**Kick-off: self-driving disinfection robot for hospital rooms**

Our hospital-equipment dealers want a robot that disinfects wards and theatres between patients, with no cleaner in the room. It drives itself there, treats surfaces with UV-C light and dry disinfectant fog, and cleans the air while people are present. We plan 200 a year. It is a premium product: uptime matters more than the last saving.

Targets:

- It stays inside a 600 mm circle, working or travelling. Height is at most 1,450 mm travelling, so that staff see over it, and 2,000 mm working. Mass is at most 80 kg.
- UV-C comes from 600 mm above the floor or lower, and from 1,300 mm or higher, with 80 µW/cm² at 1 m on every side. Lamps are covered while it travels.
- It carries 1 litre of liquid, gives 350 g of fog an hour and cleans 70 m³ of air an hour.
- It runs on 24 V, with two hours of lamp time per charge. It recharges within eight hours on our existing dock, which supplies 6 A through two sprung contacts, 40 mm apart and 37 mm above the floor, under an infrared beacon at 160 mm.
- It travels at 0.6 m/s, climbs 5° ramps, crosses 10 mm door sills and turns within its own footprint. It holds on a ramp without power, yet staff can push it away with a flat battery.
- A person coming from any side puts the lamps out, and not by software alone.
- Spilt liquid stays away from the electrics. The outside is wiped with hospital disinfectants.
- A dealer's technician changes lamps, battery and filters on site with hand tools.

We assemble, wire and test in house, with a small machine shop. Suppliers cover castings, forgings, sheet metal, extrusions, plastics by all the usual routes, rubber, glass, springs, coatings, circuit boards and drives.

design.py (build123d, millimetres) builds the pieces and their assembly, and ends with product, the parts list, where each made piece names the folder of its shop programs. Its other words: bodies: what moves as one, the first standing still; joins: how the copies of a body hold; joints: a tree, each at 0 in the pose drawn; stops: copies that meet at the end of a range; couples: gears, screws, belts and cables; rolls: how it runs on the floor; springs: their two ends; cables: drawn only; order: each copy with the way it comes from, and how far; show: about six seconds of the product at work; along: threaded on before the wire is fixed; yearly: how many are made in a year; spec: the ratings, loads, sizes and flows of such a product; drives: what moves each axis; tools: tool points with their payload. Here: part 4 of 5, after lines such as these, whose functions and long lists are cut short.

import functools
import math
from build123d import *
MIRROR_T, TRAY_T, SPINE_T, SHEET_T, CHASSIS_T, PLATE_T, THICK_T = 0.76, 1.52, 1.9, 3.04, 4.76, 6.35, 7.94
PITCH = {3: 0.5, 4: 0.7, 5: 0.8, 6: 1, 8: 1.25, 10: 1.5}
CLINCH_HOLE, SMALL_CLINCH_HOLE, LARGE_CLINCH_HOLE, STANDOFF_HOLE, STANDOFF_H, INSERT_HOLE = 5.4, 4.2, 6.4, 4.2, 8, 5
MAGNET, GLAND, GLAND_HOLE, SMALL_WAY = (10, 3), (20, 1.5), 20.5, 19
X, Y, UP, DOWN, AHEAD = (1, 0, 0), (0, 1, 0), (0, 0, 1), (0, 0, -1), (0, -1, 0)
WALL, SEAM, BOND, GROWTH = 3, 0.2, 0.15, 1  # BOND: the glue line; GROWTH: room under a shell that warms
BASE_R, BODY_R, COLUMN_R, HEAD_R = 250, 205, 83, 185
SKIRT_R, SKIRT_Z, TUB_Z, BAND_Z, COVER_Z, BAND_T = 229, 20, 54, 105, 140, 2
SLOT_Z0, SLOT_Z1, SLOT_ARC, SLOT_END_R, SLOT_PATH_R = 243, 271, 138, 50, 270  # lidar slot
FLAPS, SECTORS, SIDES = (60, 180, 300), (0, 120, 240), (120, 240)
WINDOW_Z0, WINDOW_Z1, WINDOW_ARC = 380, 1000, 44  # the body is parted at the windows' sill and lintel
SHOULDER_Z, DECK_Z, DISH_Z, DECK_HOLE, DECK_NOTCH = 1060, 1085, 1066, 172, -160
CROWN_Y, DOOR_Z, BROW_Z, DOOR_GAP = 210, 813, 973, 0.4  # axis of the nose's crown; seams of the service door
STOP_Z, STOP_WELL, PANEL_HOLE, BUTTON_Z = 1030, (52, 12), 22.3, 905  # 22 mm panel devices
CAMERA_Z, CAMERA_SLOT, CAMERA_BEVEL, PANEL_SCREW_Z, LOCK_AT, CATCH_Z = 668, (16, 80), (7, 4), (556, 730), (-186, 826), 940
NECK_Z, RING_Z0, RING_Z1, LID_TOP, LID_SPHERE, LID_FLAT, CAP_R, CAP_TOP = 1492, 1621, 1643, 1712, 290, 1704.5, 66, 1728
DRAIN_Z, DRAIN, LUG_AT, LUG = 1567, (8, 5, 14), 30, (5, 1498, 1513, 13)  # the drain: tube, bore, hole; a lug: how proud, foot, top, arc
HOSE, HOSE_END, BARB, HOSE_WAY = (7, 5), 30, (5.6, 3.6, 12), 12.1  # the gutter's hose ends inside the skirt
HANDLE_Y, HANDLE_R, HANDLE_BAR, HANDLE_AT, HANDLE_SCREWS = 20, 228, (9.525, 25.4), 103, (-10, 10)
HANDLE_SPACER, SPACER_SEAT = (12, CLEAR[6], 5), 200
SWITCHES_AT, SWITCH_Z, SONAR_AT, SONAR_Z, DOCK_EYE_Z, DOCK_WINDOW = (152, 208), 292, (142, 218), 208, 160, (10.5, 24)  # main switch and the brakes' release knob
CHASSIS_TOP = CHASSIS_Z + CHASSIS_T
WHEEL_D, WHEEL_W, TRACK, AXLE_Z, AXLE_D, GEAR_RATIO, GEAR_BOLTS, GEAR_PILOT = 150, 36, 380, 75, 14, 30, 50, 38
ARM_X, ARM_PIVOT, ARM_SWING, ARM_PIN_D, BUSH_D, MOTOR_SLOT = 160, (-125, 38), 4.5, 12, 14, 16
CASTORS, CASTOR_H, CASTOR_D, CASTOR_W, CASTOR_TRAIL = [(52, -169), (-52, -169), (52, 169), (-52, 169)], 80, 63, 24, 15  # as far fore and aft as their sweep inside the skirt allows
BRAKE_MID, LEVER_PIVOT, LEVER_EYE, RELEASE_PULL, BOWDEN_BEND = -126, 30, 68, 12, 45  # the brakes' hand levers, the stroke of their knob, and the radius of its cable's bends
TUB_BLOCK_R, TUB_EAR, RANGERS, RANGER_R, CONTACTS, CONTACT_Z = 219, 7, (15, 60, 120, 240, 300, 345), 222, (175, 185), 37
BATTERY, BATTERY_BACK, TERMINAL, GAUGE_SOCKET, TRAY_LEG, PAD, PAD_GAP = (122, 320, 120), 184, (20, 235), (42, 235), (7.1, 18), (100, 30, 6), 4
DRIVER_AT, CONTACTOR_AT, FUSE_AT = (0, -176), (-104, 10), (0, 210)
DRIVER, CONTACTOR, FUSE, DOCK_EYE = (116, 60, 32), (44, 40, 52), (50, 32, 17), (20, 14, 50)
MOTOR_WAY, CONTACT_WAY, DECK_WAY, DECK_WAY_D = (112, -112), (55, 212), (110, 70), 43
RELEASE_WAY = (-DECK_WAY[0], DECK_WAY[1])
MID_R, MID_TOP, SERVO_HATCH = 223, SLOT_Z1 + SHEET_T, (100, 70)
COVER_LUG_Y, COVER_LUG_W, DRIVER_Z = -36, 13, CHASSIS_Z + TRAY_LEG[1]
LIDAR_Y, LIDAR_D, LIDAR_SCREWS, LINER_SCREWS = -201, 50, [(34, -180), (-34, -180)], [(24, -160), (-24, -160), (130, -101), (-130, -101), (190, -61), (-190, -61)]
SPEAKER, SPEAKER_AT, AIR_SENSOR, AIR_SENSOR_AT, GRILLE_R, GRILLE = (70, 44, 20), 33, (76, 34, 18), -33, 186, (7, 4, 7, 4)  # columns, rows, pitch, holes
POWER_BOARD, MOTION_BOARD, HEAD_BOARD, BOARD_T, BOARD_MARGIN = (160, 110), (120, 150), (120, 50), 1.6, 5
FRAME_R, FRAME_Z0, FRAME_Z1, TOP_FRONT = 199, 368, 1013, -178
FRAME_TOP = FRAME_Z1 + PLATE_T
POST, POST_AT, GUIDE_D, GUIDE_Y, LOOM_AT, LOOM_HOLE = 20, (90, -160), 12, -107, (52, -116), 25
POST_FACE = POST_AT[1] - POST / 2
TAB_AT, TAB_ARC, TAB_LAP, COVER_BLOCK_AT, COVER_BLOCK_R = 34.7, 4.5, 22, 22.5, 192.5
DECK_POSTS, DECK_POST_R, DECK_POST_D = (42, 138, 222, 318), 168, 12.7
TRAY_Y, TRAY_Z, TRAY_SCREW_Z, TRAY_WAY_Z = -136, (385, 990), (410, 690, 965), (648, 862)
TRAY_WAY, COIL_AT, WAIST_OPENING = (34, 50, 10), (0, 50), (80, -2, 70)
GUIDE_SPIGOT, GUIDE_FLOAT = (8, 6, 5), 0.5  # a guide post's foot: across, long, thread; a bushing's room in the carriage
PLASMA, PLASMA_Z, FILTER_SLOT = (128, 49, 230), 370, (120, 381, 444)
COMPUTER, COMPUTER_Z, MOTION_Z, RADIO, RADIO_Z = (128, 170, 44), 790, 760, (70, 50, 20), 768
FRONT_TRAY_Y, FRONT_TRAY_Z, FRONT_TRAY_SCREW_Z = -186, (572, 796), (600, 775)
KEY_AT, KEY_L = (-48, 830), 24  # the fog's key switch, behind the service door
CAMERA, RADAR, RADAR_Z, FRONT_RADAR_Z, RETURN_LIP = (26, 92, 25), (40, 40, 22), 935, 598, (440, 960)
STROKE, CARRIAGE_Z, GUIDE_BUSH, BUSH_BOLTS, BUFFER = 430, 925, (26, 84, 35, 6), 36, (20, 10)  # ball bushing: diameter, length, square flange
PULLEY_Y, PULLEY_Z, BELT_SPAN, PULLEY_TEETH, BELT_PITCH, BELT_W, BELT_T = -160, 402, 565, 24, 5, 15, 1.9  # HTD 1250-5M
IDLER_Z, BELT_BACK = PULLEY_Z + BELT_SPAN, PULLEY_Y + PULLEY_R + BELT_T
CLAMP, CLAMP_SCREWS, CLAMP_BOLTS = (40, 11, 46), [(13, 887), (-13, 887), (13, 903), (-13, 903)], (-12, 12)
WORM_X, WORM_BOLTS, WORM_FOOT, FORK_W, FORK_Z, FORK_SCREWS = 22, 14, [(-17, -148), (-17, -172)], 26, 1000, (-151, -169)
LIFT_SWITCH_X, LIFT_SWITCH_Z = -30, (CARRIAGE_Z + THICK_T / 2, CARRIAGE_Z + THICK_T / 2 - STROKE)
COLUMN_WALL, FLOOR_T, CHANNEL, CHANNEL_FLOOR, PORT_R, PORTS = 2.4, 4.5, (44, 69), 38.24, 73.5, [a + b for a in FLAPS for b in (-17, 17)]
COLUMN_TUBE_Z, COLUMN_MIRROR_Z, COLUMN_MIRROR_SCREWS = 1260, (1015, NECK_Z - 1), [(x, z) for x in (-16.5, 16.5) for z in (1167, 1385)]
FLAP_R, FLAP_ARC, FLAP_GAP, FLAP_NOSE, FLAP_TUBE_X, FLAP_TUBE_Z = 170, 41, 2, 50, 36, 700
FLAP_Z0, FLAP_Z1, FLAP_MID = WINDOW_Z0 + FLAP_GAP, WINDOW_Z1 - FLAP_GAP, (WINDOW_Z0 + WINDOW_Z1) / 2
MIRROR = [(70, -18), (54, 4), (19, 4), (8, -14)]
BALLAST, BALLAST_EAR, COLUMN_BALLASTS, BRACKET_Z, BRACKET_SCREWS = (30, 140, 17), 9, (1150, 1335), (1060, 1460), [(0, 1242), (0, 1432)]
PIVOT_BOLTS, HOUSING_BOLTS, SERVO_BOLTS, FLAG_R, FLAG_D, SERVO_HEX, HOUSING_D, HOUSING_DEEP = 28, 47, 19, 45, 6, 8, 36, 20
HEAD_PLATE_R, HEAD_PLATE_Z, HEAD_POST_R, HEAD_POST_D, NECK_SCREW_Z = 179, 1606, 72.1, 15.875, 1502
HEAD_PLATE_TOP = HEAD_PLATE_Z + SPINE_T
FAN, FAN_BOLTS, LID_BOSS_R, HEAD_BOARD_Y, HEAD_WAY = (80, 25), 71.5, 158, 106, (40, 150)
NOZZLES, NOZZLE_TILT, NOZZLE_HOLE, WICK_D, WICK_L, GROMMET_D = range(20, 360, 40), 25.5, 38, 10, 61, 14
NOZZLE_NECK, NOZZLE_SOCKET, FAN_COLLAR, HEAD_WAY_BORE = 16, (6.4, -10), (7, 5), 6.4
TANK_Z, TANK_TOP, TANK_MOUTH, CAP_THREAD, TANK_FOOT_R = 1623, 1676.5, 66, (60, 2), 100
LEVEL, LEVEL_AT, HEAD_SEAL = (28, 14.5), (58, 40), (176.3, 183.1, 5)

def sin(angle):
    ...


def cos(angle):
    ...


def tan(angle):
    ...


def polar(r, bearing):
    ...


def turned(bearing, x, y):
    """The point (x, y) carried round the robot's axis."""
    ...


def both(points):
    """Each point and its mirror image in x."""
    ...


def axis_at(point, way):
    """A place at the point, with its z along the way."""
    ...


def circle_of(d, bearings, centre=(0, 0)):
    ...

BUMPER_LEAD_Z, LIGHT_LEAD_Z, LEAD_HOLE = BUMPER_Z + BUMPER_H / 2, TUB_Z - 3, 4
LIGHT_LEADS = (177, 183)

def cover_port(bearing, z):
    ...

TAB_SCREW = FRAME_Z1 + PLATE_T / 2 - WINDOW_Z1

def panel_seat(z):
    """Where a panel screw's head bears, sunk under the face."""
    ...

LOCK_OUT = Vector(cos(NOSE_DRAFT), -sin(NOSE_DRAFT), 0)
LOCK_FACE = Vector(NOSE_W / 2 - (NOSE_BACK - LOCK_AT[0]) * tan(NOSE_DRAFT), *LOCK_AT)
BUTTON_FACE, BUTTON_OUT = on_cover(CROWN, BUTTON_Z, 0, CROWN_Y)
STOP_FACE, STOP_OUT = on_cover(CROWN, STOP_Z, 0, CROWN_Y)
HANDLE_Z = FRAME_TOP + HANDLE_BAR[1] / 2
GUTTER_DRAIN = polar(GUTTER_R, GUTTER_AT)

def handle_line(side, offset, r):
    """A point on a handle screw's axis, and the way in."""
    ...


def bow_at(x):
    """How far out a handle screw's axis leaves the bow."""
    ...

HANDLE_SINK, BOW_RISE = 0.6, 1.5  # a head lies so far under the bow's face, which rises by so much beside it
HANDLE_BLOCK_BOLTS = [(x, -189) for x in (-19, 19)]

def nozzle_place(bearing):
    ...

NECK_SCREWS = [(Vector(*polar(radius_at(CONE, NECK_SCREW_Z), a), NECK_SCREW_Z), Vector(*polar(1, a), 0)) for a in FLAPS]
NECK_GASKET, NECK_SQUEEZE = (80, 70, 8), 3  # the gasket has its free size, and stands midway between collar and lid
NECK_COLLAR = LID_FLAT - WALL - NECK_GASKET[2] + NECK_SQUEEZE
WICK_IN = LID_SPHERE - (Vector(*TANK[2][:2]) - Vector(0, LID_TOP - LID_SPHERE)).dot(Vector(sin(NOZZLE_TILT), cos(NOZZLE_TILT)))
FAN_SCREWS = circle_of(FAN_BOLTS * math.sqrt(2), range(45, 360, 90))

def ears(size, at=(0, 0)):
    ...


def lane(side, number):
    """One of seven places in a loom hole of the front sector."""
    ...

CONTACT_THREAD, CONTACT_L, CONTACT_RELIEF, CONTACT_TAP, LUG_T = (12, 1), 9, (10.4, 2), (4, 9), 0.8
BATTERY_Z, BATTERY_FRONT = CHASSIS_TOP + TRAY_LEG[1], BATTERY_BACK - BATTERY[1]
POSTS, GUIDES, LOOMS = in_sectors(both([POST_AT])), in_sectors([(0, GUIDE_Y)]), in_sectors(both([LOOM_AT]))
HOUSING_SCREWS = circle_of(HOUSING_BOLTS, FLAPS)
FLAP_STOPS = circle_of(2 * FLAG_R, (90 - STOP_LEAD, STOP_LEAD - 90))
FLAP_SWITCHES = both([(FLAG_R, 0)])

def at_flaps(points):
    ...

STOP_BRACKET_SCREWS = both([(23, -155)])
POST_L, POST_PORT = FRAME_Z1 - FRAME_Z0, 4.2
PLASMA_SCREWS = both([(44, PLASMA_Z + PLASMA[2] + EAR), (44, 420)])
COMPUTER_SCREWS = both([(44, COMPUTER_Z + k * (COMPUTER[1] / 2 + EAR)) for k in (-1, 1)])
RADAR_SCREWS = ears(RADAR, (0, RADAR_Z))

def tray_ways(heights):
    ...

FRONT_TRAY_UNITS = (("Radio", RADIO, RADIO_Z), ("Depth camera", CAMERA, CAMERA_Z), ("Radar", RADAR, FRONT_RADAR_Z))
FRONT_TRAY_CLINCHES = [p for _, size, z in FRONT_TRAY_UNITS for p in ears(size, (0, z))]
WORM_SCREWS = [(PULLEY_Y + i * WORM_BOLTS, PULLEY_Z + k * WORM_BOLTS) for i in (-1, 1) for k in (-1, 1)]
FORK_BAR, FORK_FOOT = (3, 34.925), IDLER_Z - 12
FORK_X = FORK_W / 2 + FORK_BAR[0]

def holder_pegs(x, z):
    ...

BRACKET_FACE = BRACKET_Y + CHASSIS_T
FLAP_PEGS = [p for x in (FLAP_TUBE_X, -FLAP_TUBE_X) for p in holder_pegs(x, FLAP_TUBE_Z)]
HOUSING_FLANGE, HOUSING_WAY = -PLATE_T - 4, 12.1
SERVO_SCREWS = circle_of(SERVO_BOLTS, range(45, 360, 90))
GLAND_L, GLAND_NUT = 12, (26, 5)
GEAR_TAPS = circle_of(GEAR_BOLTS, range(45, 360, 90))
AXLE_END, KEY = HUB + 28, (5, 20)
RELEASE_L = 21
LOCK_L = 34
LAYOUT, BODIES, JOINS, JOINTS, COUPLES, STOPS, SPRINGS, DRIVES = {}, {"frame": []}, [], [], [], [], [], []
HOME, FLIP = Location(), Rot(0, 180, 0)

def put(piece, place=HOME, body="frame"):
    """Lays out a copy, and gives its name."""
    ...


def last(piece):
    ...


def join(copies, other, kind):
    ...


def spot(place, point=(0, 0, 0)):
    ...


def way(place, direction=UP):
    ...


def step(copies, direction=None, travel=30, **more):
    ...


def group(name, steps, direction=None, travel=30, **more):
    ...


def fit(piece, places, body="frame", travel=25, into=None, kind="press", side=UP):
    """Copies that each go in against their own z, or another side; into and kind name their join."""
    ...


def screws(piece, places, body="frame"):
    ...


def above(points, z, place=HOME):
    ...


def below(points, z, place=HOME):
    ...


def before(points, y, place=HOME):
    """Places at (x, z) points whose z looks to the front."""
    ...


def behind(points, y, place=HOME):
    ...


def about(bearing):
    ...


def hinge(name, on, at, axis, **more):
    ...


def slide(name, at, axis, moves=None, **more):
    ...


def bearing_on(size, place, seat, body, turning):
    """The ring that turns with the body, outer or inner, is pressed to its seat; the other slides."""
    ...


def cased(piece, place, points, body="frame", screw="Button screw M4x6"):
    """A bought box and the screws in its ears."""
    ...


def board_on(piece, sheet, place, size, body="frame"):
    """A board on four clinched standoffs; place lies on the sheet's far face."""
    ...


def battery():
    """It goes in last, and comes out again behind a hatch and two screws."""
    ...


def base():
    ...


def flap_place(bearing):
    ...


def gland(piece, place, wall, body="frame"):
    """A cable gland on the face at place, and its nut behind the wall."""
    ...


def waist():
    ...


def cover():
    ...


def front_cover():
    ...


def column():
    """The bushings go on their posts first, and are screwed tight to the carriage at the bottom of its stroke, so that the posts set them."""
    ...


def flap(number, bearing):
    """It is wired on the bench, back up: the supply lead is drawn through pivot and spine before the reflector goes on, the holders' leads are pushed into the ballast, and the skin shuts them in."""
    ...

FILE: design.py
def slot_nuts():
    """They slide down the posts' slots, lowest first."""
    heights = lambda a: sorted([*FRONT_TRAY_SCREW_Z, *PANEL_SCREW_Z, CATCH_Z] if a == 0 else TRAY_SCREW_Z)
    return [s for a in SECTORS for z in heights(a) for s in fit("Slot nut", before(both([(POST_AT[0], z)]), POST_FACE, about(a)), travel=FRAME_Z1 + 10 - z, side=Y)]


def top():
    """The guide posts' upper screws are tightened with the carriage raised, so that it sets them."""
    plate = put("Top plate")
    steps = [*step([plate]), *fit("Dowel", above(at_flaps(FLAP_STOPS), FRAME_Z1 - 10), into=plate, side=DOWN), *fit("Cable bush", above(LOOMS, FRAME_TOP), into=plate),
             *fit("Drain cup", above([GUTTER_DRAIN], FRAME_TOP), into=plate, kind="glue"),
             *fit("Deck post", above(circle_of(2 * DECK_POST_R, DECK_POSTS), FRAME_TOP)), *screws("Button screw M4x16", below(circle_of(2 * DECK_POST_R, DECK_POSTS), FRAME_Z1))]
    for a in (HANDLE_AT, -HANDLE_AT):
        steps += [*fit("Handle block", [about(a)]), *screws("Button screw M5x16", below(HANDLE_BLOCK_BOLTS, FRAME_Z1, about(a)))]
    axle = Pos(0, PULLEY_Y, IDLER_Z) * Rot(0, 90, 0)
    wheel = step([put("Idler pulley", axle, "idler")])
    for end in (axle, axle * FLIP):
        wheel += step(bearing_on(688, end * Pos(0, 0, 5), "Idler pulley-1", "idler", "outer"), way(end))
    tension = [(0, y) for y in FORK_SCREWS]
    idler = [*step([put("Idler fork")]), *fit("Clinch nut M5", below(tension, FORK_Z - FORK_BAR[0]), travel=50, into="Idler fork-1"), *group("idler wheel", wheel, DOWN, 40), *fit("Idler spacer", [axle * Pos(0, 0, 10), axle * Pos(0, 0, -FORK_W / 2)], side=X),
             *fit("Idler pin", [axle], travel=40), *fit("Clip 6", [axle * Pos(0, 0, -FORK_X - 0.8)], side=Y)]
    steps = [*group("top", steps, UP, 520), *screws("Cap screw M5x16", above(POSTS, FRAME_TOP)), *screws("Cap screw M6x16", above(GUIDES, FRAME_TOP))]
    for a in FLAPS:
        place = flap_place(a) * Pos(0, 0, FRAME_Z1) * FLIP
        steps += [*fit("Bearing housing", [place], side=DOWN), *screws("Cap screw M4x10", below(HOUSING_SCREWS, HOUSING_FLANGE, place)),
                  *fit("Housing bush", below([(0, 0)], -HOUSING_DEEP, place), into=last("Bearing housing"))]
    return [*steps, *fit("Stop bracket", [HOME]), *screws("Button screw M4x10", above(STOP_BRACKET_SCREWS, FRAME_TOP + SHEET_T)),
            *screws("Cap screw M5x25", above(tension, FRAME_TOP)), *fit("Nut M5", below(tension, FRAME_Z1)), *group("idler", idler, path=[[0, 0, -8], [0, -80, 0]]),
            *step([put("Lift belt")], in_place="wound"), *fit("Clamp plate", [HOME], "column", 45, side=X), *screws("Cap screw M4x16", before(CLAMP_SCREWS, BELT_BACK - BELT_T - 6), "column")]


def drain():
    """The hose is fed down through its three grommets, and pushed up on the barb."""
    hose, clip = put("Drain hose"), put("Hose clip", Pos(*GUTTER_DRAIN, FRAME_Z1 - 8))
    return [*step(join([hose], "Drain cup-1", "press"), in_place="threaded"), *step(join([clip], hose, "clamp"), in_place="opened")]


def tray(piece, bearing):
    place, face = about(bearing), TRAY_Y - TRAY_T
    sheet = put(piece, place)
    steps = [*step([sheet]), *fit("Clinch nut", behind([*PLASMA_SCREWS, *RADAR_SCREWS, *(COMPUTER_SCREWS if piece == "Computer tray" else [])], TRAY_Y, place), into=sheet)]
    steps += fit("Edge trim", before(tray_ways(TRAY_WAY_Z[:1] if piece == "Computer tray" else TRAY_WAY_Z), face, place), into=sheet)
    if piece == "Computer tray":
        steps += cased("Computer", before([(0, COMPUTER_Z)], face, place)[0], [(x, z - COMPUTER_Z) for x, z in COMPUTER_SCREWS])
    else:
        steps += board_on("Motion board", sheet, before([(0, MOTION_Z)], TRAY_Y, place)[0], MOTION_BOARD)
    steps += cased("Radar", before([(0, RADAR_Z)], face, place)[0], ears(RADAR))
    steps += [*fit("Plasma unit", [place], side=AHEAD), *screws("Button screw M4x6", before(PLASMA_SCREWS[:2], face - 2, place)), *screws("Button screw M4x8", before(PLASMA_SCREWS[2:], face - 3, place))]
    return [*group(piece.lower(), steps, path=[[0, 0, 12], way(place, (0, -100, 0))]), *screws("Button screw M4x6", before(both([(POST_AT[0], z) for z in TRAY_SCREW_Z]), POST_FACE - TRAY_T, place))]


def front_tray():
    sheet = put("Front tray")
    steps = [*step([sheet]), *fit("Clinch nut", behind(FRONT_TRAY_CLINCHES, FRONT_TRAY_Y), into=sheet)]
    for piece, size, z in FRONT_TRAY_UNITS:
        steps += cased(piece, before([(0, z)], FRONT_TRAY_Y - TRAY_T)[0], ears(size))
    steps += [*fit("Key switch", before([KEY_AT], FRONT_TRAY_Y - TRAY_T), travel=30), *fit("Lock nut", behind([KEY_AT], FRONT_TRAY_Y), travel=30)]
    return [*group("front tray", steps, AHEAD, 60), *screws("Button screw M4x6", before(both([(POST_AT[0], z) for z in FRONT_TRAY_SCREW_Z]), POST_FACE - TRAY_T))]


def body_shell(piece, bearing):
    place = about(bearing)
    skin, tabs = put(piece, place), [about(bearing + side * TAB_AT) for side in (1, -1)]
    steps = [*step([skin]), *fit("Lap tab", [tab * end for tab in tabs for end in (Pos(0, 0, WINDOW_Z1), Pos(0, 0, WINDOW_Z0) * FLIP)], into=skin, kind="glue", side=Y)]
    if piece == "Side shell":
        steps += fit("Outlet duct", [place], into=skin, kind="glue", side=Y)
    return [*group(f"shell at {bearing}", steps, path=[[0, 0, TAB_LAP + 3], way(place, (0, -120, 0))]),
            *screws("Countersunk screw M3x8", [before([(0, WINDOW_Z1 + TAB_SCREW)], 0.4 + WALL - BODY_R, tab)[0] for tab in tabs])]


def drawer(number, bearing):
    on, place = f"drawer {number}", about(bearing)
    steps = [*step([put("Filter drawer", place, on)]), *fit("Magnet", behind([(0, FILTER_SLOT[1] + 8)], TRAY_Y - TRAY_T - 6, place), on, into=last("Filter drawer"), kind="glue"), *fit("Filter", [place], on, 60)]
    slide(on, spot(place, (0, -BODY_R, FILTER_SLOT[1])), way(place, AHEAD), range=[0, 70], comes_out=True, holds_by=[last("Magnet"), f"Plasma unit-{number}"])
    return group(on, steps, way(place, AHEAD), 70)


def nose():
    door, panel = put("Service door"), put("Front panel")
    lock, button, catches = Plane(LOCK_FACE, DOWN, LOCK_OUT).location, axis_at(BUTTON_FACE, BUTTON_OUT), both([(POST_AT[0], CATCH_Z)])
    strikes = [*fit("Contact washer", before(catches, POST_FACE)), *screws("Button screw M4x6", before(catches, POST_FACE - 1))]
    upper = [*step([door]), *fit("Door bridge", [HOME], travel=70, into=door, kind="glue", side=Y), *fit("Magnet", behind(catches, POST_FACE - 6.2), into="Door bridge-1", kind="glue"),
             *step([put("Power button", button), put("Button light", button)], BUTTON_OUT), *fit("Panel nut", below([(0, 0)], -WALL - 0.35, button)),
             *step([put("Lock barrel", lock), put("Lock plug", lock, "door lock")], LOCK_OUT, 40), *fit("Lock nut", below([(0, 0)], -WALL - BOND, lock), travel=35),
             *fit("Lock cam", [lock], "door lock", side=DOWN), *screws("Button screw M4x8", below([(0, 0)], -LOCK_L - 2.3, lock), "door lock")]
    JOINS.extend([magnet, screw, "magnet"] for magnet, screw in zip(upper[2]["put"], strikes[1]["put"]))
    lower = [*step([panel]), *[s for piece in ("Lower bridge", "Upper bridge", "Lock keeper") for s in fit(piece, [HOME], travel=70, into=panel, kind="glue", side=Y)]]
    hinge("door lock", "frame", LOCK_FACE, LOCK_OUT, range=[0, 90], holds_by=["Lock plug-1", "Lock barrel-1"])
    return [*strikes, *group("door", upper, AHEAD, 80), *group("panel", lower, AHEAD, 80),
            *[s for z in PANEL_SCREW_Z for s in screws(f"Cap screw M4x{POST_FACE - panel_seat(z) + 4.5:.0f}", before(both([(POST_AT[0], z)]), panel_seat(z)))]]


def deck():
    """With the handle off it slides up the raised column, and bares the screws of the shells and of the belt's tension."""
    skin, stop = put("Deck"), axis_at(STOP_FACE - STOP_OUT * STOP_WELL[1], STOP_OUT)
    steps = [*step([skin]), *fit("Brow", [HOME], travel=40, into=skin, kind="glue", side=AHEAD), *fit("Wiper", [Pos(0, 0, DISH_Z - WALL)], into=skin, kind="glue", side=DOWN),
             *fit("Deck collar", [Pos(0, 0, DISH_Z)], into=skin, kind="glue"), *fit("Deck spout", above([GUTTER_DRAIN], DISH_Z - WALL), into=skin, kind="glue", side=DOWN),
             *step([put("Stop button", stop), put("Stop knob", stop)], STOP_OUT, 40), *fit("Panel nut", below([(0, 0)], -WALL, stop))]
    steps = [*group("deck", steps, UP, 530), *screws("Button screw M4x10", above(circle_of(2 * DECK_POST_R, DECK_POSTS), DECK_Z)),
             *fit("Handle spacer", [p for side in (1, -1) for p in before([(x, HANDLE_Z) for x in HANDLE_SCREWS], -SPACER_SEAT, about(side * HANDLE_AT))]),
             *fit("Handle foot", [about(side * HANDLE_AT) * Pos(0, 0, HANDLE_Z) * turn for side, turn in ((1, HOME), (-1, FLIP))], side=AHEAD), *fit("Handle", [HOME], travel=500)]
    return [*steps, *screws("Countersunk screw M6x50", [axis_at(p, -inward) for p, inward in [handle_line(side, x, bow_at(x) - HANDLE_SINK) for side in (1, -1) for x in HANDLE_SCREWS]])]


def nozzle_seat(bearing):
    """Its x points down the lid's slope."""
    face, out = nozzle_place(bearing)
    return Plane(face, (*polar(cos(NOZZLE_TILT), bearing), -sin(NOZZLE_TILT)), out).location


def head():
    """The nozzles' leads are drawn up through the bezels as the lid goes on."""
    on, nozzles = "column", [nozzle_seat(a) for a in NOZZLES]
    plate, tank, lid, posts = put("Head plate", Pos(0, 0, HEAD_PLATE_Z), on), put("Tank", HOME, on), put("Head lid", HOME, on), circle_of(2 * HEAD_POST_R, FLAPS)
    welded = [*step([tank]), *fit("Filler neck", [HOME], on, into=tank, kind="weld"), *fit("Neck gasket", [Pos(0, 0, NECK_COLLAR - NECK_SQUEEZE / 2)], on), *fit("Grommet", [p * Pos(0, 0, -WICK_IN) for p in nozzles], on, into=tank)]
    bonded = [*step([lid]), *fit("Light ring", [HOME], on, into=lid, kind="glue", side=DOWN), *fit("Head light", [HOME], on, into="Light ring-1", kind="glue", side=DOWN), *fit("Nozzle bezel", nozzles, on, into=lid, kind="glue")]
    for a in SECTORS:
        bonded += [*fit("Lid boss", [about(a)], on, 60, lid, "glue", DOWN), *fit("Insert M4", below([(0, -LID_BOSS_R)], HEAD_PLATE_TOP, about(a)), on, into=last("Lid boss"))]
    steps = [*step([plate]), *fit("Head seal", [Pos(0, 0, HEAD_PLATE_TOP)], on, into=plate, kind="glue"), *fit("Clinch nut", above(FAN_SCREWS, HEAD_PLATE_TOP), on, into=plate), *board_on("Head board", plate, Pos(0, HEAD_BOARD_Y, HEAD_PLATE_TOP) * FLIP, HEAD_BOARD, on),
             *fit("Fan collar", [Pos(0, 0, HEAD_PLATE_TOP)], on, into=plate, kind="glue"), *fit("Drain spout", [HOME], on, into=plate, kind="glue", side=DOWN),
             *fit("Head bush", above(both([HEAD_WAY]), HEAD_PLATE_TOP), on, into=plate), *fit("Fan", [Pos(0, 0, HEAD_PLATE_Z)], on, side=DOWN), *screws("Cap screw M4x30", below(FAN_SCREWS, HEAD_PLATE_Z - FAN[1]), on),
             *fit("Head post", [about(a) * Pos(0, -HEAD_POST_R, NECK_Z + WALL) for a in FLAPS], on, side=DOWN), *screws("Button screw M5x12", above(posts, HEAD_PLATE_TOP), on),
             *fit("Tank foot", above(circle_of(2 * TANK_FOOT_R, SECTORS), HEAD_PLATE_TOP), on, into=plate, kind="glue"), *fit("Level sensor", [Pos(*LEVEL_AT, HEAD_PLATE_TOP)], on, into=plate, kind="glue"),
             *group("tank", welded, UP), *group("lid", bonded, UP, 110), *screws("Button screw M4x8", below(circle_of(2 * LID_BOSS_R, SECTORS), HEAD_PLATE_Z), on)]
    for k, place in enumerate(nozzles, 1):
        steps += fit("Nozzle", [place], on, 75, f"Grommet-{k}")
    cone = [*step([put("Head cone", HOME, on)]), *fit("Neck lug", [about(LUG_AT), about(-LUG_AT)], on, into="Head cone-1", kind="glue", side=AHEAD), *gland("Head gland", Pos(0, 0, NECK_Z + WALL), WALL, on)]
    return [*group("cone", cone, UP), *screws("Button screw M5x12", above(circle_of(2 * PORT_R, PORTS), NECK_Z + WALL), on), *group("head", steps, UP, 140),
            *screws("Button screw M4x12", [axis_at(*p) for p in NECK_SCREWS], on), *fit("Filler cap", [HOME], on)]


def assemble():
    steps = [*base(), *waist(), *cover(), *column()]
    flaps = [flap(number, a) for number, a in enumerate(FLAPS, 1)]
    steps += [*[s for built, _ in flaps for s in built], *slot_nuts(), *top(), *drain(), *tray("Computer tray", SIDES[0]), *tray("Board tray", SIDES[1]), *front_tray(), *body_shell("Front shell", 0)]
    for number, a in enumerate(SIDES, 1):
        steps += [*body_shell("Side shell", a), *drawer(number, a)]
    slide("lift", (0, 0, CARRIAGE_Z), UP, "column", range=[-STROKE, 0])
    hinge("lift pulley", "frame", (0, PULLEY_Y, PULLEY_Z), X)
    hinge("idler", "frame", (0, PULLEY_Y, IDLER_Z), X)
    COUPLES.append({"follows": "lift pulley", "drive": "lift", "between": ["Clamp block-1", "Drive pulley-1"], "belt": "Lift belt-1"})
    COUPLES.append({"follows": "idler", "drive": "lift pulley", "between": ["Idler pulley-1", "Drive pulley-1"], "belt": "Lift belt-1"})
    DRIVES.append({"joint": "lift", "by": ["Lift motor-1", "Lift motor shaft-1"], "rated": 200, "peak": 400, "speed": 30, "brake": True})
    return [*steps, *nose(), *deck(), *head(), *front_cover(), *battery(), *[s for _, tubes in flaps for s in tubes]]


ORDER = assemble()


# Cables. Each board's keyed sockets face away from it, at these places on the board.

POWER_PLUGS = {"battery": (-58, 44), "charge": (-40, 44), "main switch": (-23, 44), "coil": (-8, 44), "dock eye": (10, 44), "floor light": (30, 44), "rear bumper": (48, 44), "computer": (62, 30),
               "link": (-66, 20), "brake release": (-66, 6), "pack": (-66, -8), "driver": (-58, -44), "lidar": (-40, -44), "right sensors": (-22, -44), "left sensors": (-4, -44), "front bumper": (14, -44), "stop": (32, -44), "button": (52, -44)}
MOTION_PLUGS = {"supply": (-40, -64), "link": (-14, -64), "lift": (14, -64), "servos": (40, -64), "computer": (-47, -50), "left plasma": (-28, -50), "right plasma": (-10, -50), "top switch": (12, -50), "bottom switch": (28, -50),
                "head": (45, -50), "fog key": (31, -7), "front radar": (46, -16), "left radar": (46, -7), "right radar": (46, 2), "flap 1": (-38, 64), "flap 2": (-16, 64), "flap 3": (6, 64), "column": (28, 64)}
HEAD_PLUGS = {"supply": (26, -17), "fan": (-24, -17), "light": (42, -17), "level": (-50, -3), **{f"nozzle {k}": (10.5 * (k - 5), 19) for k in range(1, len(NOZZLES) + 1)}}
CABLES, RED, LEAD, GREY_LEAD = [], "#c0281e rubber", "black rubber", "grey rubber"
STRIP_LEADS = [(-2.5, RED), (0, LEAD), (2.5, GREY_LEAD)]  # a light strip's plus, ground and data: place along the socket, and colour
MOTION_SECTOR, COMPUTER_SECTOR = SIDES[1], SIDES[0]


def cable(d, *route, finish=LEAD, bend=None):
    """Straight runs between the points, with round bends of four diameters unless a radius is given; a body's name carries the points that follow it."""
    body, points = "frame", []
    for item in route:
        body, points = (item, points) if isinstance(item, str) else (body, [*points, (body, Vector(*item))])
    runs = [b - a for (_, a), (_, b) in zip(points, points[1:])]
    through = [(*points[0], runs[0])]
    for k, (body, corner) in enumerate(points[1:-1]):
        into, out = runs[k], runs[k + 1]
        reach = min((bend or 4 * d) * tan(into.get_angle(out) / 2) + 1, into.length * (0.49 if k else 0.9), out.length * (0.49 if k + 2 < len(runs) else 0.9))
        through += [(body, corner - into.normalized() * reach, into), (body, corner + out.normalized() * reach, out)]
    CABLES.append({"d": d, "finish": finish, "through": [[body, [round(v, 1) for v in p], [round(v, 3) for v in run.normalized()]] for body, p, run in [*through, (*points[-1], runs[-1])]]})


def at_bearing(r, bearing, z):
    return (*polar(r, bearing), z)


def round_about(r, start, end, z):
    count = math.ceil(abs(end - start) / 22)
    return [at_bearing(r, start + (end - start) * k / count, z) for k in range(count + 1)]


def in_sector(bearing, *points):
    return [(*turned(bearing, x, y), z) for x, y, z in points]


def upright(at, *heights):
    return [(*at, z) for z in heights]


def riser(sector, side, number, *heights):
    return in_sector(sector, *upright(lane(side, number), *heights))


def to_power(plug, z, shift=0):
    x, y = POWER_PLUGS[plug]
    return upright((x + shift, y), z, SLOT_Z1 + STANDOFF_H + BOARD_T)


def through_tray(sector, side, number, start, y, z, slot=0):
    """Along a lane from the height start, and out through a slot of the tray, level, to the depth y before it."""
    level, x = TRAY_WAY_Z[slot] + 5 * (number - 3), lane(side, number)[0]
    return [*riser(sector, side, number, start, level), *in_sector(sector, (x, y, level))]


def to_motion(plug, side, number, start, slot=0, shift=0):
    (x, z), y = MOTION_PLUGS[plug], TRAY_Y - 32 - 2 * number
    return [*through_tray(MOTION_SECTOR, side, number, start, y, z, slot), *in_sector(MOTION_SECTOR, (x + shift, y, MOTION_Z + z), (x + shift, TRAY_Y - STANDOFF_H - BOARD_T, MOTION_Z + z))]


def to_computer(side, number, start):
    y = TRAY_Y - 12 - 4 * number
    return [*through_tray(COMPUTER_SECTOR, side, number, start, y, 0), *in_sector(COMPUTER_SECTOR, (lane(side, number)[0], y, COMPUTER_Z - COMPUTER[1] / 2))]


def to_head(plug, z, shift=0):
    x, y = HEAD_PLUGS[plug]
    return upright((shift - x, HEAD_BOARD_Y + y), z, HEAD_PLATE_TOP - STANDOFF_H - BOARD_T)

def base_cables():
    pole, z, low, high = BATTERY_BACK + 5, TERMINAL[1], BATTERY_Z - 3.3, BATTERY_Z + BATTERY[2] - 12
    fuse_end, fuse_z = FUSE_AT[0] - FUSE[0] / 2, CHASSIS_TOP + 10
    contactor = lambda x, y, rise: upright((CONTACTOR_AT[0] + x, CONTACTOR_AT[1] + y), CHASSIS_TOP + CONTACTOR[2], rise)
    driver = lambda x, y, rise: upright((DRIVER_AT[0] + x, DRIVER_AT[1] + y), rise, DRIVER_Z + DRIVER[2])
    way_up = lambda side, end, number, *heights: upright(circle_of(24, [45 * number], (side * DECK_WAY[0], end * DECK_WAY[1]))[0], *heights)
    up_to = lambda side, end, number, start, plug, level, shift=0: [*way_up(side, end, number, start, level), *to_power(plug, level, shift)]
    minus = lambda u, v: [(u - TERMINAL[0], pole, z + v), (u - TERMINAL[0], pole + 21, z + v), (-60, pole + 19, high + v), (u - 98, 178, high + v)]
    cable(6, (TERMINAL[0], pole, z), *upright((TERMINAL[0], FUSE_AT[1]), z, CHASSIS_TOP + FUSE[2]), finish=RED)
    from_fuse = lambda y, x: [(fuse_end, FUSE_AT[1] + y, fuse_z), (x + 24, FUSE_AT[1] + y, fuse_z), (x, 180 + y / 2, low), (x, 110, low)]
    cable(6, *from_fuse(-4, -96), (-90, 70, 215), *contactor(14, 12, 215)[::-1], finish=RED)
    cable(6, *contactor(-12, -12, 205), (-104, -150, 205), *driver(-24, 14, 205), finish=RED)
    cable(6, *minus(0, 0), (-134, 110, 225), (-134, -110, 215), (-104, -160, 215), *driver(-14.4, 0, 215))
    cable(5, *from_fuse(4, -103), (-98, 60, 200), *contactor(-12, 12, 200)[::-1], finish=RED)
    cable(5, *from_fuse(11, -110), *way_up(-1, 1, 6, 190, 318), *to_motion("supply", -1, 0, 318, shift=-3.6), finish=RED)
    cable(5, *minus(-4, 5), *way_up(-1, 1, 5, high - 8, 306), *to_motion("supply", -1, 1, 306, shift=3.6))
    cable(3, *from_fuse(-11, -90), *up_to(-1, 1, 3, 200, "battery", 312, -2.5), finish=RED)
    cable(3, *minus(4, -4), *up_to(-1, 1, 4, high - 4, "battery", 307, 2.5))
    cable(3, *contactor(0, 14, 232), *up_to(-1, 1, 1, 232, "coil", 320), finish=GREY_LEAD)
    cable(3, (GAUGE_SOCKET[0], pole, z), (GAUGE_SOCKET[0], pole + 14, z), (66, pole + 8, z + 6), (104, 170, z + 6), *up_to(1, 1, 1, z + 6, "pack", 320), finish=GREY_LEAD)
    clear = CASTOR_H + 20  # leads under the chassis run above the castors' sweep
    from_below = lambda start, u, v, x: [start, (*start[:2], clear), *upright((CONTACT_WAY[0] + u, CONTACT_WAY[1] + v), clear, low), (x, 190, low), (x, 112, low)]
    for a, (u, v), x, number, shift, finish in zip(CONTACTS, ((1, -7), (-6, -4)), (93, 89), (5, 6), (-2, 2), (RED, LEAD)):
        cable(3.5, *from_below(at_bearing(SKIRT_R - CONTACT_L - 2.25, a, CONTACT_Z + 14), u, v, x), *up_to(1, 1, number, 190, "charge", 330 - shift, shift), finish=finish)
    through_skirt = (LIGHT_LEADS[0], LIGHT_LEADS[1] - 0.25, LIGHT_LEADS[1] + 0.25)  # ground and data share a hole
    for a, (u, v), x, number, level, (shift, finish) in zip(through_skirt, ((0, 0), (-3, 7), (-7, 3)), (97, 106, 100), (4, 0, 3), (316, 313, 304), STRIP_LEADS):
        cable(1.8, at_bearing(SKIRT_R + 1, a, LIGHT_LEAD_Z), *from_below(at_bearing(213, a, LIGHT_LEAD_Z), u, v, x), *up_to(1, 1, number, 190, "floor light", level, shift), finish=finish)
    cable(2.5, at_bearing(BASE_R - 1, 180, BUMPER_LEAD_Z), *from_below((0, 222, BUMPER_LEAD_Z), 3, 6, 103), *up_to(1, 1, 2, 190, "rear bumper", 310))
    cable(2.5, at_bearing(BASE_R - 1, 0, BUMPER_LEAD_Z), (0, -215, BUMPER_LEAD_Z), (50, -125, clear), *upright((MOTOR_WAY[0] - 2, MOTOR_WAY[1] - 7), clear, 214), *up_to(1, -1, 0, 214, "front bumper", 308))
    cable(3, *upright((0, pole + 16), DOCK_EYE_Z + DOCK_EYE[1] / 2, high), (60, pole + 16, high), (98, 175, high), *up_to(1, 1, 7, high, "dock eye", 324), finish=GREY_LEAD)
    cable(4, *driver(-4.8, 10, 224)[::-1], (-100, -150, 224), *up_to(-1, -1, 1, 224, "driver", 308), finish=GREY_LEAD)
    for side, name in ((1, "left"), (-1, "right")):
        for d, x, r, (u, v), slot, rise in ((6, 80, 28.5, (3, 3), 43.2, 191), (3, 34, 26, (-5, 5), 33.6, 183), (3, 16, 19, (-7, -1), 24, 198)):  # phases, brake, encoder
            cable(d, "axle", *[(side * x, -reach * cos(20), AXLE_Z + reach * sin(20)) for reach in (r, 55)], "frame", *upright((side * (MOTOR_WAY[0] + u), MOTOR_WAY[1] + v), AXLE_Z + 18, rise), (side * (MOTOR_WAY[0] + u - 6), -156, rise), *driver(side * slot, -14, rise))
        chain, top = [side * a for a in RANGERS[:3]], CHASSIS_TOP + 13
        tail = lambda a, shift, level: upright(turned(a, side * shift, -RANGER_R - 12), top, level)
        cable(3, *tail(chain[0], -8, 226), (side * 112, -150, 226), *up_to(side, -1, 2 * side, 226, f"{name} sensors", 315), finish=GREY_LEAD)
        for a, b in zip(chain, chain[1:]):
            cable(3, *tail(a, 8, 165), *round_about(RANGER_R + 12, a + side * 15, b - side * 15, 165), *tail(b, -8, 165)[::-1], finish=GREY_LEAD)
        face, out = cover_port(side * SONAR_AT[0], SONAR_Z)
        cable(3, *tail(chain[-1], 8, 170), face - out * 32, face - out * 11, finish=GREY_LEAD)
    for a, plug, rise in zip(SWITCHES_AT, ("main switch", "brake release"), (0, 7)):
        (face, out), inward = cover_port(a, SWITCH_Z + rise), math.copysign(10, 180 - a)
        cable(3, face - out * 14, face - out * 27, at_bearing(150, a + inward, 290), at_bearing(110, a + inward, 336), *to_power(plug, 336))
    (face, out), lever = cover_port(SWITCHES_AT[1], SWITCH_Z), lambda side: (side * (ARM_X + BRAKE_MID + 3), LEVER_EYE, AXLE_Z)
    bowden = [face - out * (RELEASE_L + 23), (-92, 95, 288), (-96, 58, 267), (-109, 46, 228), *upright(RELEASE_WAY, 178, AXLE_Z), "right brake lever", lever(-1)]
    cable(5, face - out * RELEASE_L, *bowden, bend=BOWDEN_BEND)
    cable(1.5, "brake release", face - out * 18, "frame", *bowden, "left brake lever", lever(1), finish="steel", bend=BOWDEN_BEND)
    for d, a, size, inward, z, number, finish in ((2, SPEAKER_AT, SPEAKER, 8, 329, 3, RED), (2, SPEAKER_AT, SPEAKER, 14, 325, 4, LEAD), (3, AIR_SENSOR_AT, AIR_SENSOR, 8, 351, 5, GREY_LEAD)):
        cable(d, *upright(polar(GRILLE_R - inward, a), MID_TOP + size[2], z), (math.copysign(102, a), -105, z), *to_computer(-1, number, z), finish=finish)
    cable(3, *upright((-8, LIDAR_Y), SLOT_Z1 + 31, 326), *to_power("lidar", 326))
    cable(4, *upright((6, LIDAR_Y), SLOT_Z1 + 31, 342), (6, -110, 342), *to_computer(-1, 0, 342), finish=GREY_LEAD)


def body_cables():
    cable(5, *to_power("computer", 312)[::-1], (96, 78, 312), *to_computer(1, 0, 312))
    cable(5, *to_power("link", 330)[::-1], *to_motion("link", -1, 3, 330), finish=GREY_LEAD)
    cable(4, *to_computer(1, 2, 346)[::-1], *to_motion("computer", -1, 4, 346), finish=GREY_LEAD)
    radar_y, over, loom_x = TRAY_Y - TRAY_T - RADAR[2] / 2, FRAME_TOP + 18, lane(1, 0)[0]
    x, z = MOTION_PLUGS["right radar"]
    cable(3, *in_sector(MOTION_SECTOR, (10, radar_y, RADAR_Z - RADAR[1] / 2), (10, -166, RADAR_Z - 70), (x, -166, MOTION_Z + z), (x, TRAY_Y - STANDOFF_H - BOARD_T, MOTION_Z + z)), finish=GREY_LEAD)
    cable(3, *in_sector(COMPUTER_SECTOR, (10, radar_y, RADAR_Z + RADAR[1] / 2), (loom_x, radar_y, TRAY_Z[1] + 9)), *riser(COMPUTER_SECTOR, 1, 0, TRAY_Z[1] + 9, over), *round_about(112, 160, 200, over),
          *to_motion("left radar", -1, 2, over, 1), finish=GREY_LEAD)
    cable(5, *upright((WORM_X + 19, PULLEY_Y), PULLEY_Z - 100, 283), (30, -100, 290), (-20, -75, 335), *to_motion("lift", 1, 1, 335))
    for number, (z, plug) in enumerate(zip(LIFT_SWITCH_Z, ("top switch", "bottom switch"))):
        back = BELT_BACK - 30
        drop = z + 45 if number else z - 60
        cable(3, (LIFT_SWITCH_X, back, z), (LIFT_SWITCH_X, back - 13, z), (LIFT_SWITCH_X - 12, back - 13, drop), *riser(0, -1, 1 + number, drop, 346 - 5 * number), *to_motion(plug, 1, 2 + number, 346 - 5 * number), finish=GREY_LEAD)
    servo = lambda a, x, z, reach=0: in_sector(a, (x, 15.5 - FLAP_R + reach, z))[0]
    cable(4, servo(FLAPS[2], 0, 318), servo(FLAPS[2], 0, 318, 30), *to_motion("servos", 1, 4, 318))
    for a, b in ((FLAPS[2], FLAPS[1]), (FLAPS[1], FLAPS[0])):
        cable(4, servo(a, 0, 304), servo(a, 0, 304, 25), *round_about(108, a - 18, b + 18, 298), servo(b, 0, 296, 25), servo(b, 0, 296))
    for number, a in enumerate(FLAPS, 1):
        for x, _ in FLAP_SWITCHES:  # each servo reads its own two switches
            cable(2.5, *in_sector(a, (x, -FLAP_R, FRAME_Z0 - 26.5), (x, -FLAP_R, 324), (math.copysign(16, x), -FLAP_R, 324)), finish=GREY_LEAD)
        side, place = (1, -1, 1)[number - 1], (0, 0, 3)[number - 1]
        start, level = MOTION_SECTOR + side * 24, FRAME_TOP + (22, 34, 34)[number - 1]
        over = round_about(130, start + 20, a + 360 - 14, level) if number == 1 else []
        inside = in_sector(a, (0, -FLAP_R, FLAP_Z1 - 24), (0, -FLAP_R - 1, FLAP_Z1 - 58), (0, 15 - FLAP_R, FLAP_Z1 - 78), (0, 15 - FLAP_R, FLAP_TUBE_Z + BALLAST[1] / 2))
        cable(4, *to_motion(f"flap {number}", side, place, level, 1)[::-1], *over, at_bearing(FLAP_R, a, FRAME_TOP + 40), at_bearing(FLAP_R, a, FRAME_TOP), f"flap {number}", *inside)
        for x, z in FLAP_PEGS:
            end, u = FLAP_TUBE_Z + math.copysign(BALLAST[1] / 2, z - FLAP_TUBE_Z), math.copysign(9, x)
            cable(2.5, f"flap {number}", *in_sector(a, (u, 18 - FLAP_R, end), (u, 18 - FLAP_R, (2 * end + z) / 3), (x, 18 - FLAP_R, z), (x, MIRROR[1][1] + 2 - FLAP_R, z)), finish="white rubber")
    top = PLASMA_Z + PLASMA[2]
    x, z = MOTION_PLUGS["right plasma"]
    cable(4, *in_sector(MOTION_SECTOR, (x, -176, top), (x, -176, MOTION_Z + z), (x, TRAY_Y - STANDOFF_H - BOARD_T, MOTION_Z + z)))
    cable(4, *in_sector(COMPUTER_SECTOR, (lane(1, 5)[0], -176, top)), *through_tray(COMPUTER_SECTOR, 1, 5, 340, -176, 0)[::-1], (76, 74, 340), *to_motion("left plasma", -1, 2, 340))


def nose_cables():
    web, under = FRONT_TRAY_Y - TRAY_T - 9, FRONT_TRAY_Z[0] - 10
    cable(4, (CAMERA[0] / 2, web, CAMERA_Z - 25), (48, web, CAMERA_Z - 25), (48, web, under + 4), *riser(0, 1, 0, under + 4, 335), *to_computer(-1, 2, 335), finish=GREY_LEAD)
    cable(4, (RADIO[0] / 2, web, RADIO_Z - 14), (56, web, RADIO_Z - 14), (56, web, under - 5), *riser(0, 1, 1, under - 5, 341), *to_computer(1, 4, 341), finish=GREY_LEAD)
    cable(3, (-RADAR[0] / 2, web, FRONT_RADAR_Z - 11), (-56, web, FRONT_RADAR_Z - 11), (-56, web, under - 5), *riser(0, -1, 5, under - 5, 351), *to_motion("front radar", -1, 5, 351), finish=GREY_LEAD)
    x, z = KEY_AT
    cable(3, (x, FRONT_TRAY_Y - TRAY_T + KEY_L, z), *riser(0, -1, 4, z, 325), *to_motion("fog key", -1, 6, 325), finish=GREY_LEAD)
    # Both buttons' leads are laid with the base's loom; a loop lets each be plugged into its button while door or deck is held off
    back = BUTTON_FACE - BUTTON_OUT * 19
    cable(3, back, back - BUTTON_OUT * 22, (-24, -194, BUTTON_Z - 85), (22, -194, BUTTON_Z - 85), (46, -184, BUTTON_Z - 20), *riser(0, 1, 5, BUTTON_Z - 20, 322), *to_power("button", 322))
    back = STOP_FACE - STOP_OUT * (STOP_WELL[1] + 15)
    cable(4, back, back - STOP_OUT * 16, (30, -192, BROW_Z), (30, -196, BUTTON_Z - 30), (62, -196, BUTTON_Z - 30), (58, -178, BROW_Z), *riser(0, 1, 3, BROW_Z, 316), *to_power("stop", 316), finish=RED)


def column_cables():
    on, (lower, upper), arm, back = "column", COLUMN_BALLASTS, BRACKET_Z[1], BRACKET_FACE + BALLAST[2] / 2
    coil = lambda side, level: [*upright((COIL_AT[0] + side * 2.6, COIL_AT[1]), level, FRAME_Z0 + 30), on, *upright((COIL_AT[0] + side * 2.6, COIL_AT[1]), arm - 34, arm + 27)]
    terminal = lambda z, end: (10, back, z + end * BALLAST[1] / 2)
    cable(5, *to_motion("column", 1, 0, 306)[::-1], *coil(1, 306), (24, 4, arm + 24), (24, -8, arm - 20), (10, back, arm - 36), terminal(upper, 1))
    cable(4, on, terminal(upper, -1), terminal(lower, 1))
    cable(5, *to_motion("head", 1, 5, 312)[::-1], *coil(-1, 312), (-29, 17, arm + 10), *upright((0, 0), arm + 7, NECK_Z + 46), *to_head("supply", 1560))
    for a, side, level in zip(SECTORS, (1, 1, -1), (lower + 40, lower + 56, upper - 56)):  # the lower holders' leads lie in a loop, and reach the ballasts when these are drawn out
        for k, (_, z) in enumerate(holder_pegs(0, COLUMN_TUBE_Z)):
            x, y = side * (34 + 4 * k), back + (6 if a else -2)
            loop = [] if k else [(x, y, arm - 20), (x + side * 18, y - 10, arm - 20)]
            near = in_sector(a, (0, -22, z), (0, 2 - CHANNEL_FLOOR - MIRROR_T, z))
            cable(2.5, on, (side * BALLAST[0] / 2, y, level + 8 * k), (x, y, level + 8 * k), *loop, (loop or [(x, y)])[-1][:2] + (z,), *near, finish="white rubber")
    cable(2.5, on, (24, FAN[0] / 2, HEAD_PLATE_Z - 20), (24, 60, HEAD_PLATE_Z - 28), *to_head("fan", HEAD_PLATE_Z - 28))
    low = HEAD_PLATE_Z - 20
    through_bush = lambda side, number, *heights: upright(circle_of(HEAD_WAY_BORE - 2.2 if number < 6 else 0, [side * 60 * number], (side * HEAD_WAY[0], HEAD_WAY[1]))[0], *heights)  # place 6 is the middle
    for number, a, (shift, finish) in zip((0, 6, 5), (192, 194, 196), STRIP_LEADS):  # the head board hangs face down
        cable(2, on, *to_head("light", low - 6 + shift, -shift)[::-1], *through_bush(-1, number, low - 2 + shift, RING_Z0 + 11), at_bearing(HEAD_R - WALL - 2.5, a, RING_Z0 + 11), finish=finish)
    under = HEAD_PLATE_TOP + LEVEL[1] / 2
    cable(2, on, (LEVEL_AT[0], LEVEL_AT[1] + LEVEL[0] / 2, under), (LEVEL_AT[0], 90, under), *through_bush(1, 5, under + 2, low - 6), *to_head("level", low - 6), finish=GREY_LEAD)
    for k, a in enumerate(NOZZLES[::-1], 1):
        side, rank, seat = (-1 if a > 180 else 1), abs(k - 5), nozzle_seat(a)
        level, (at, mouth) = 1640 + 3 * rank, NOZZLE_SOCKET
        ring = round_about(142, 180 - side * 28, a + side * 8, level) if rank > 1 else []
        slack = [at_bearing(147, a - side * 15, level + rise) for rise in ((0, 14) if rank else (14,))]
        cable(1.8, on, *to_head(f"nozzle {len(NOZZLES) + 1 - k}", low)[::-1], *through_bush(side, rank, low, level), *ring, *slack, *[spot(seat, p) for p in ((20, 0, mouth - 10), (at, 0, mouth - 10), (at, 0, mouth + 4))], finish="white rubber")


for loom in (base_cables, body_cables, nose_cables, column_cables):
    loom()


# The parts list

WHITE, GREY, BLACK = "white plastic", "#69707a plastic", "black plastic"
STEEL, ALLOY, SHEET_ALLOY, PROFILE, STAINLESS = "mild steel S235", "aluminium 6061-T6", "aluminium 5052-H32", "aluminium 6063-T6", "stainless steel 303"
MADE = {
    ("ASA", WHITE): "Base tub, Base cover, Front cover, Slot liner, Front shell, Side shell, Flap skin, Deck, Head cone, Head lid, Nozzle bezel, Tub block, Cover block, Lap tab, Filter drawer, Lid boss, Outlet duct, Drain spout, "
                    "Seam tab, Inlet duct, Skin boss, Deck spout",
    ("ASA", GREY): "Front panel, Service door",
    ("PETG", GREY): "Lower bridge, Upper bridge, Door bridge, Lock keeper",
    ("PETG", WHITE): "Deck collar",
    ("resin", "white paint"): "Brow, Battery hatch, Neck lug, Left slot end, Right slot end",
    ("resin", BLACK): "Dock window, Drain cup",
    ("ABS", BLACK): "Skirt",
    ("acrylic", BLACK): "Sensor band",
    ("acrylic", "#e8b4be plastic"): "Light ring",
    ("HDPE", WHITE): "Tank, Filler neck, Filler cap",
    ("felt", GREY): "Wiper",
    ("foam", BLACK): "Battery pad, Head seal, Fan collar, Lid seal, Inlet seal",
    (STEEL, "dark grey paint"): "Chassis, Mid deck",
    (STEEL, "zinc steel"): "Left arm, Right arm, Arm pin, Cross tube, Battery tray, Battery retainer, Motor bracket, Idler fork, Stop bracket",
    (SHEET_ALLOY, "aluminium"): "Waist plate, Top plate, Carriage, Computer tray, Board tray, Front tray, Switch arm, Ballast bracket, Flap spine, Head plate, Waist lid",
    (SHEET_ALLOY, "white paint"): "Flap end",
    ("aluminium 1050-H14", "polished aluminium"): "Column reflector, Flap reflector, Flap ramp",
    (ALLOY, "aluminium"): "Castor post, Lower pillar, Upper pillar, Deck post, Head post, Arm block, Clamp block, Handle block, Bearing housing, Stop tube, Idler spacer, Handle spacer",
    (ALLOY, "white paint"): "Handle, Handle foot",
    (PROFILE, "aluminium"): "Frame post",
    (PROFILE, "white paint"): "Column",
    (STAINLESS, "stainless steel"): "Spring guide, Idler pin, Flap pivot",
    ("brass C360", "nickel"): "Charge contact",
    ("spring steel", "blackened steel"): "Arm spring",
    ("FR4", "green plastic"): "Power board, Motion board, Head board",
}


def thread(male, d, start, end, pitch=None):
    return {"male": male, "d": d, "pitch": pitch or PITCH[d], "from": list(start), "to": list(end)}


def tapped(points, d, z0, z1):
    return [thread(False, d, (*p, z0), (*p, z1)) for p in points]


def unit(name, finish, grams, material="steel", threads=None):
    return {"bought": name, "finish": finish, "material": material, "grams": grams, **({"threads": threads} if threads else {})}


GEARMOTOR = "brushless motor 24 V 100 W with planetary gearbox 30:1, shaft seal, encoder and 0.16 N m spring brake with hand release"
CASTOR, WHEEL, TUBE = "swivel castor 63 mm with M10 stem", "drive wheel 150 x 36, polyurethane on aluminium, keyed bore 14", "UV-C lamp tube T8 G13 25 W, low ozone"
WORM, SERVO = "worm gear motor 24 V 30 W 200:1, self-locking, with Hall encoder", "geared servo 24 V 6 W 250:1 with angle sensor and 8 mm hexagon shaft"
STOP, BUTTON, LOCK = "emergency stop switch 22 mm with socket, two channels, 24 V 3 A", "push button switch 22 mm with socket and blue and green LED ring, 5 V", "quarter-turn lock M12 with detent"
RELEASE, PULLEY = "twist-lock pull knob 22 mm with Bowden cable and switch", "timing pulley HTD 24-5M-15 on a one-way roller clutch 12 N m, D-shaped bore 8"
ORIGIN = (0, 0, 0)
GLAND_THREAD = thread(True, GLAND[0], ORIGIN, (0, 0, -GLAND_L), GLAND[1])
BOUGHT = {
    "Castor stem": unit(CASTOR, "zinc steel", 50, threads=[thread(True, 10, (0, 0, CASTOR_H), (0, 0, CASTOR_H + 14))]),
    "Castor fork": unit(CASTOR, "zinc steel", 130),
    "Castor wheel": unit(CASTOR, "dark grey plastic", 80, "TPU"),
    "Gearbox": unit(GEARMOTOR, "steel", 620, threads=tapped(GEAR_TAPS, 5, 0, -12)),
    "Gearbox bearing": unit(GEARMOTOR, "steel", 30),
    "Gearbox output": unit(GEARMOTOR, "steel", 290, threads=tapped([(0, 0)], 5, AXLE_END, AXLE_END - 14)),
    "Wheel stator": unit(GEARMOTOR, "black paint", 720),
    "Wheel rotor": unit(GEARMOTOR, "steel", 230),
    "Wheel brake": unit(GEARMOTOR, "zinc steel", 300),
    "Brake lever": unit(GEARMOTOR, "zinc steel", 9),
    "Release body": unit(RELEASE, BLACK, 7, "PA6", [thread(True, 22, ORIGIN, (0, 0, -14), 1)]),
    "Release knob": unit(RELEASE, BLACK, 6, "PA6"),
    "Wheel encoder": unit(GEARMOTOR, BLACK, 30, "PC"),
    "Key": unit("parallel key DIN 6885 B 5 x 5 x 20", "steel", 4),
    "Wheel hub": unit(WHEEL, "aluminium", 420, "aluminium"),
    "Tyre": unit(WHEEL, "dark grey plastic", 230, "TPU"),
    "Wheel washer": unit("shaft end washer 5.3 x 20 x 3", "zinc steel", 7),
    "Contact washer": unit("washer ISO 7093 M4", "zinc steel", 1),
    "Arm bush": unit("flanged polymer plain bearing 12 x 14 x 13", "dark grey plastic", 1, "PA6"),
    "Cable bush": unit("push-in rubber cable grommet 22 x 25", "black rubber", 1, "rubber EPDM"),
    "Small cable bush": unit("push-in rubber cable grommet 16 x 19", "black rubber", 1, "rubber EPDM"),
    "Large cable bush": unit("push-in rubber cable grommet 40 x 43", "black rubber", 2, "rubber EPDM"),
    "Housing bush": unit("push-in rubber cable grommet 9 x 12", "black rubber", 1, "rubber EPDM"),
    "Pivot sleeve": unit("push-in rubber cable sleeve 5 x 8 x 32", "black rubber", 1, "rubber EPDM"),
    "Edge trim": unit("push-in oblong rubber cable grommet 34 x 50", "black rubber", 2, "rubber EPDM"),
    "Head bush": unit("split rubber cable grommet 6 x 19", "black rubber", 2, "rubber EPDM"),
    "Gland": unit("split cable gland M20 x 1.5 for two cables of 5", "grey plastic", 12, "PA6", [GLAND_THREAD]),
    "Head gland": unit("split cable gland M20 x 1.5 for a cable of 5", "grey plastic", 12, "PA6", [GLAND_THREAD]),
    "Gland nut": unit("split lock nut M20 x 1.5", "grey plastic", 2, "PA6", [thread(False, GLAND[0], ORIGIN, (0, 0, GLAND_NUT[1]), GLAND[1])]),
    "Ring terminal": unit("crimp ring terminal M4, 1.5 mm2", "nickel", 1, "copper"),
    "Drain hose": {**unit("silicone hose 5 x 7", "clear", 22, "silicone"), "tube": HOSE[0]},
    "Hose clip": {**unit("snap hose clip 7", BLACK, 1, "PA6"), "flexible": True},
    "Key switch": unit("key switch M12 x 1, 24 V 2 A, key free only when off", "chrome", 18, "zinc", [thread(True, 12, ORIGIN, (0, 0, -KEY_L), 1)]),
    "Arm buffer": unit("rubber buffer ring 7.8 x 16 x 6", "black rubber", 1, "rubber"),
    "Lift buffer": unit("rubber buffer ring 11.7 x 20 x 10", "black rubber", 3, "rubber"),
    "Battery": unit("LiFePO4 battery pack 25.6 V 40 Ah with protection board, thermistor and RS-485 charge gauge", "blue plastic", 9000, "ABS"),
    "Wheel driver": unit("two-channel brushless motor driver 24 V 2 x 15 A with brake outputs", "black paint", 320, "aluminium"),
    "Contactor": unit("DC contactor 24 V 50 A", BLACK, 160, "PA6"),
    "Main fuse": unit("three-way fuse holder with fuses 32 V 40 A, 20 A and 15 A", BLACK, 60, "PA6"),
    "Dock eye": unit("infrared docking sensor 5 V", BLACK, 20, "ABS"),
    "Ranger": unit("time-of-flight range sensor 5 V", BLACK, 5, "ABS"),
    "Sonar": unit("ultrasonic sensor M12 x 1, 5 V", "dark grey plastic", 6, "ABS", [thread(True, 12, ORIGIN, (0, 0, -11), 1)]),
    "Lidar": unit("scanning lidar 270 degrees 10 m, 12 V 2 W", BLACK, 130, "PC"),
    "Bumper": unit("self-adhesive safety edge switch 23 x 11 with 8k2 end resistor", "black rubber", 183, "rubber EPDM"),
    "Floor light": unit("self-adhesive addressable RGB LED strip 12 V 6 W with data input, polyurethane-coated", WHITE, 30, "TPU"),
    "Head light": unit("self-adhesive addressable RGB LED strip 24 V 4 W with data input, polyurethane-coated", WHITE, 25, "TPU"),
    "Rocker switch": unit("round rocker switch 22 mm, 24 V 6 A", BLACK, 8, "PA6", [thread(True, 22, ORIGIN, (0, 0, -14), 1)]),
    "Guide post": unit("hardened and ground shaft 12 h6 x 645, one end stepped to 8 x 6 and tapped M5, the other tapped M6", "chrome", 565,
                       threads=[*tapped([(0, 0)], GUIDE_SPIGOT[2], -GUIDE_SPIGOT[1], 15 - GUIDE_SPIGOT[1]), *tapped([(0, 0)], 6, POST_L, POST_L - 15)]),
    "Guide bush": unit("triple-length linear ball bushing 12 x 26 x 84 with square flange, sealed", "steel", 210),
    "Lift motor": unit(WORM, "zinc steel", 520, threads=[thread(False, 4, (WORM_X, *p), (WORM_X + 8, *p)) for p in WORM_SCREWS]),
    "Lift motor shaft": unit(WORM, "steel", 25),
    "Drive pulley": unit(PULLEY, "aluminium", 50, "aluminium"),
    "Freewheel hub": unit(PULLEY, "steel", 38, threads=[thread(False, 4, (0, -11, 13.2), (0, -3, 13.2))]),
    "Idler pulley": unit("timing pulley HTD 24-5M-15, bore 16", "aluminium", 45, "aluminium"),
    "Lift belt": unit("timing belt HTD 1250-5M-15", "black rubber", 70, "rubber"),
    "Clamp plate": unit("toothed belt clamp plate 5M-15", "aluminium", 17, "aluminium"),
    "End switch": unit("inductive proximity switch M8 x 1, 24 V, NPN open collector, 3 mm on all metals", "nickel", 10, "brass", [thread(True, 8, ORIGIN, (0, 0, -28), 1)]),
    "Flap servo": unit(SERVO, "zinc steel", 190, threads=tapped(SERVO_SCREWS, 3, 0, -7)),
    "Servo shaft": unit(SERVO, "steel", 12),
    "UV tube": unit(TUBE, "#b4f0ff plastic", 60, "glass"),
    "Tube cap": unit(TUBE, "aluminium", 4, "aluminium"),
    "Lamp holder": unit("G13 twist-lock lamp holder with spring clip contacts and flying lead", WHITE, 12, "PBT-GF30"),
    "Ballast": unit("twin electronic ballast 24 V 2 x 25 W with push-in terminals", "aluminium", 110, "aluminium"),
    "Computer": unit("fanless industrial computer 12 V 25 W", "dark grey paint", 1000, "aluminium"),
    "Radio": unit("Wi-Fi and 4G module 12 V 3 W", "dark grey paint", 90, "aluminium"),
    "Plasma unit": unit("plasma air cleaner module 24 V 20 W with fan", "zinc steel", 950),
    "Filter": unit("pleated dust filter 114 x 37 x 54", WHITE, 30, "PP"),
    "Speaker": unit("boxed loudspeaker 4 ohm 3 W", BLACK, 45, "ABS"),
    "Radar": unit("microwave presence sensor 24 V 1 W, 150 degrees, 6 m, with relay contact", BLACK, 30, "ABS"),
    "Depth camera": unit("stereo depth camera 5 V 2 W", BLACK, 75, "aluminium"),
    "Air sensor": unit("peroxide, humidity, temperature and PM2.5 sensor 5 V", "blue plastic", 55, "ABS"),
    "Stop button": unit(STOP, "chrome", 20, "PA6", [thread(True, 22, ORIGIN, (0, 0, -22), 1)]),
    "Stop knob": unit(STOP, "#a51c24 plastic", 8, "PA6"),
    "Power button": unit(BUTTON, "stainless steel", 25, "stainless steel", [thread(True, 22, ORIGIN, (0, 0, -26), 1)]),
    "Button light": unit(BUTTON, "#2f6bff plastic", 1, "PC"),
    "Panel nut": unit("panel nut M22 x 1", "nickel", 4, "brass", [thread(False, 22, ORIGIN, (0, 0, 3), 1)]),

    "Lock barrel": unit(LOCK, "chrome", 15, "zinc", [thread(True, 12, ORIGIN, (0, 0, -LOCK_L), 1)]),
    "Lock plug": unit(LOCK, "chrome", 10, "zinc", tapped([(0, 0)], 4, -LOCK_L - 0.3, 8 - LOCK_L)),
    "Lock cam": unit("lock cam 24 mm", "zinc steel", 4),
    "Lock nut": unit("panel nut M12 x 1", "nickel", 2, "brass", [thread(False, 12, ORIGIN, (0, 0, 3), 1)]),
    "Fan": unit("coated fan 80 x 25, 24 V 6 W, 90 Pa", BLACK, 90, "PBT-GF30"),
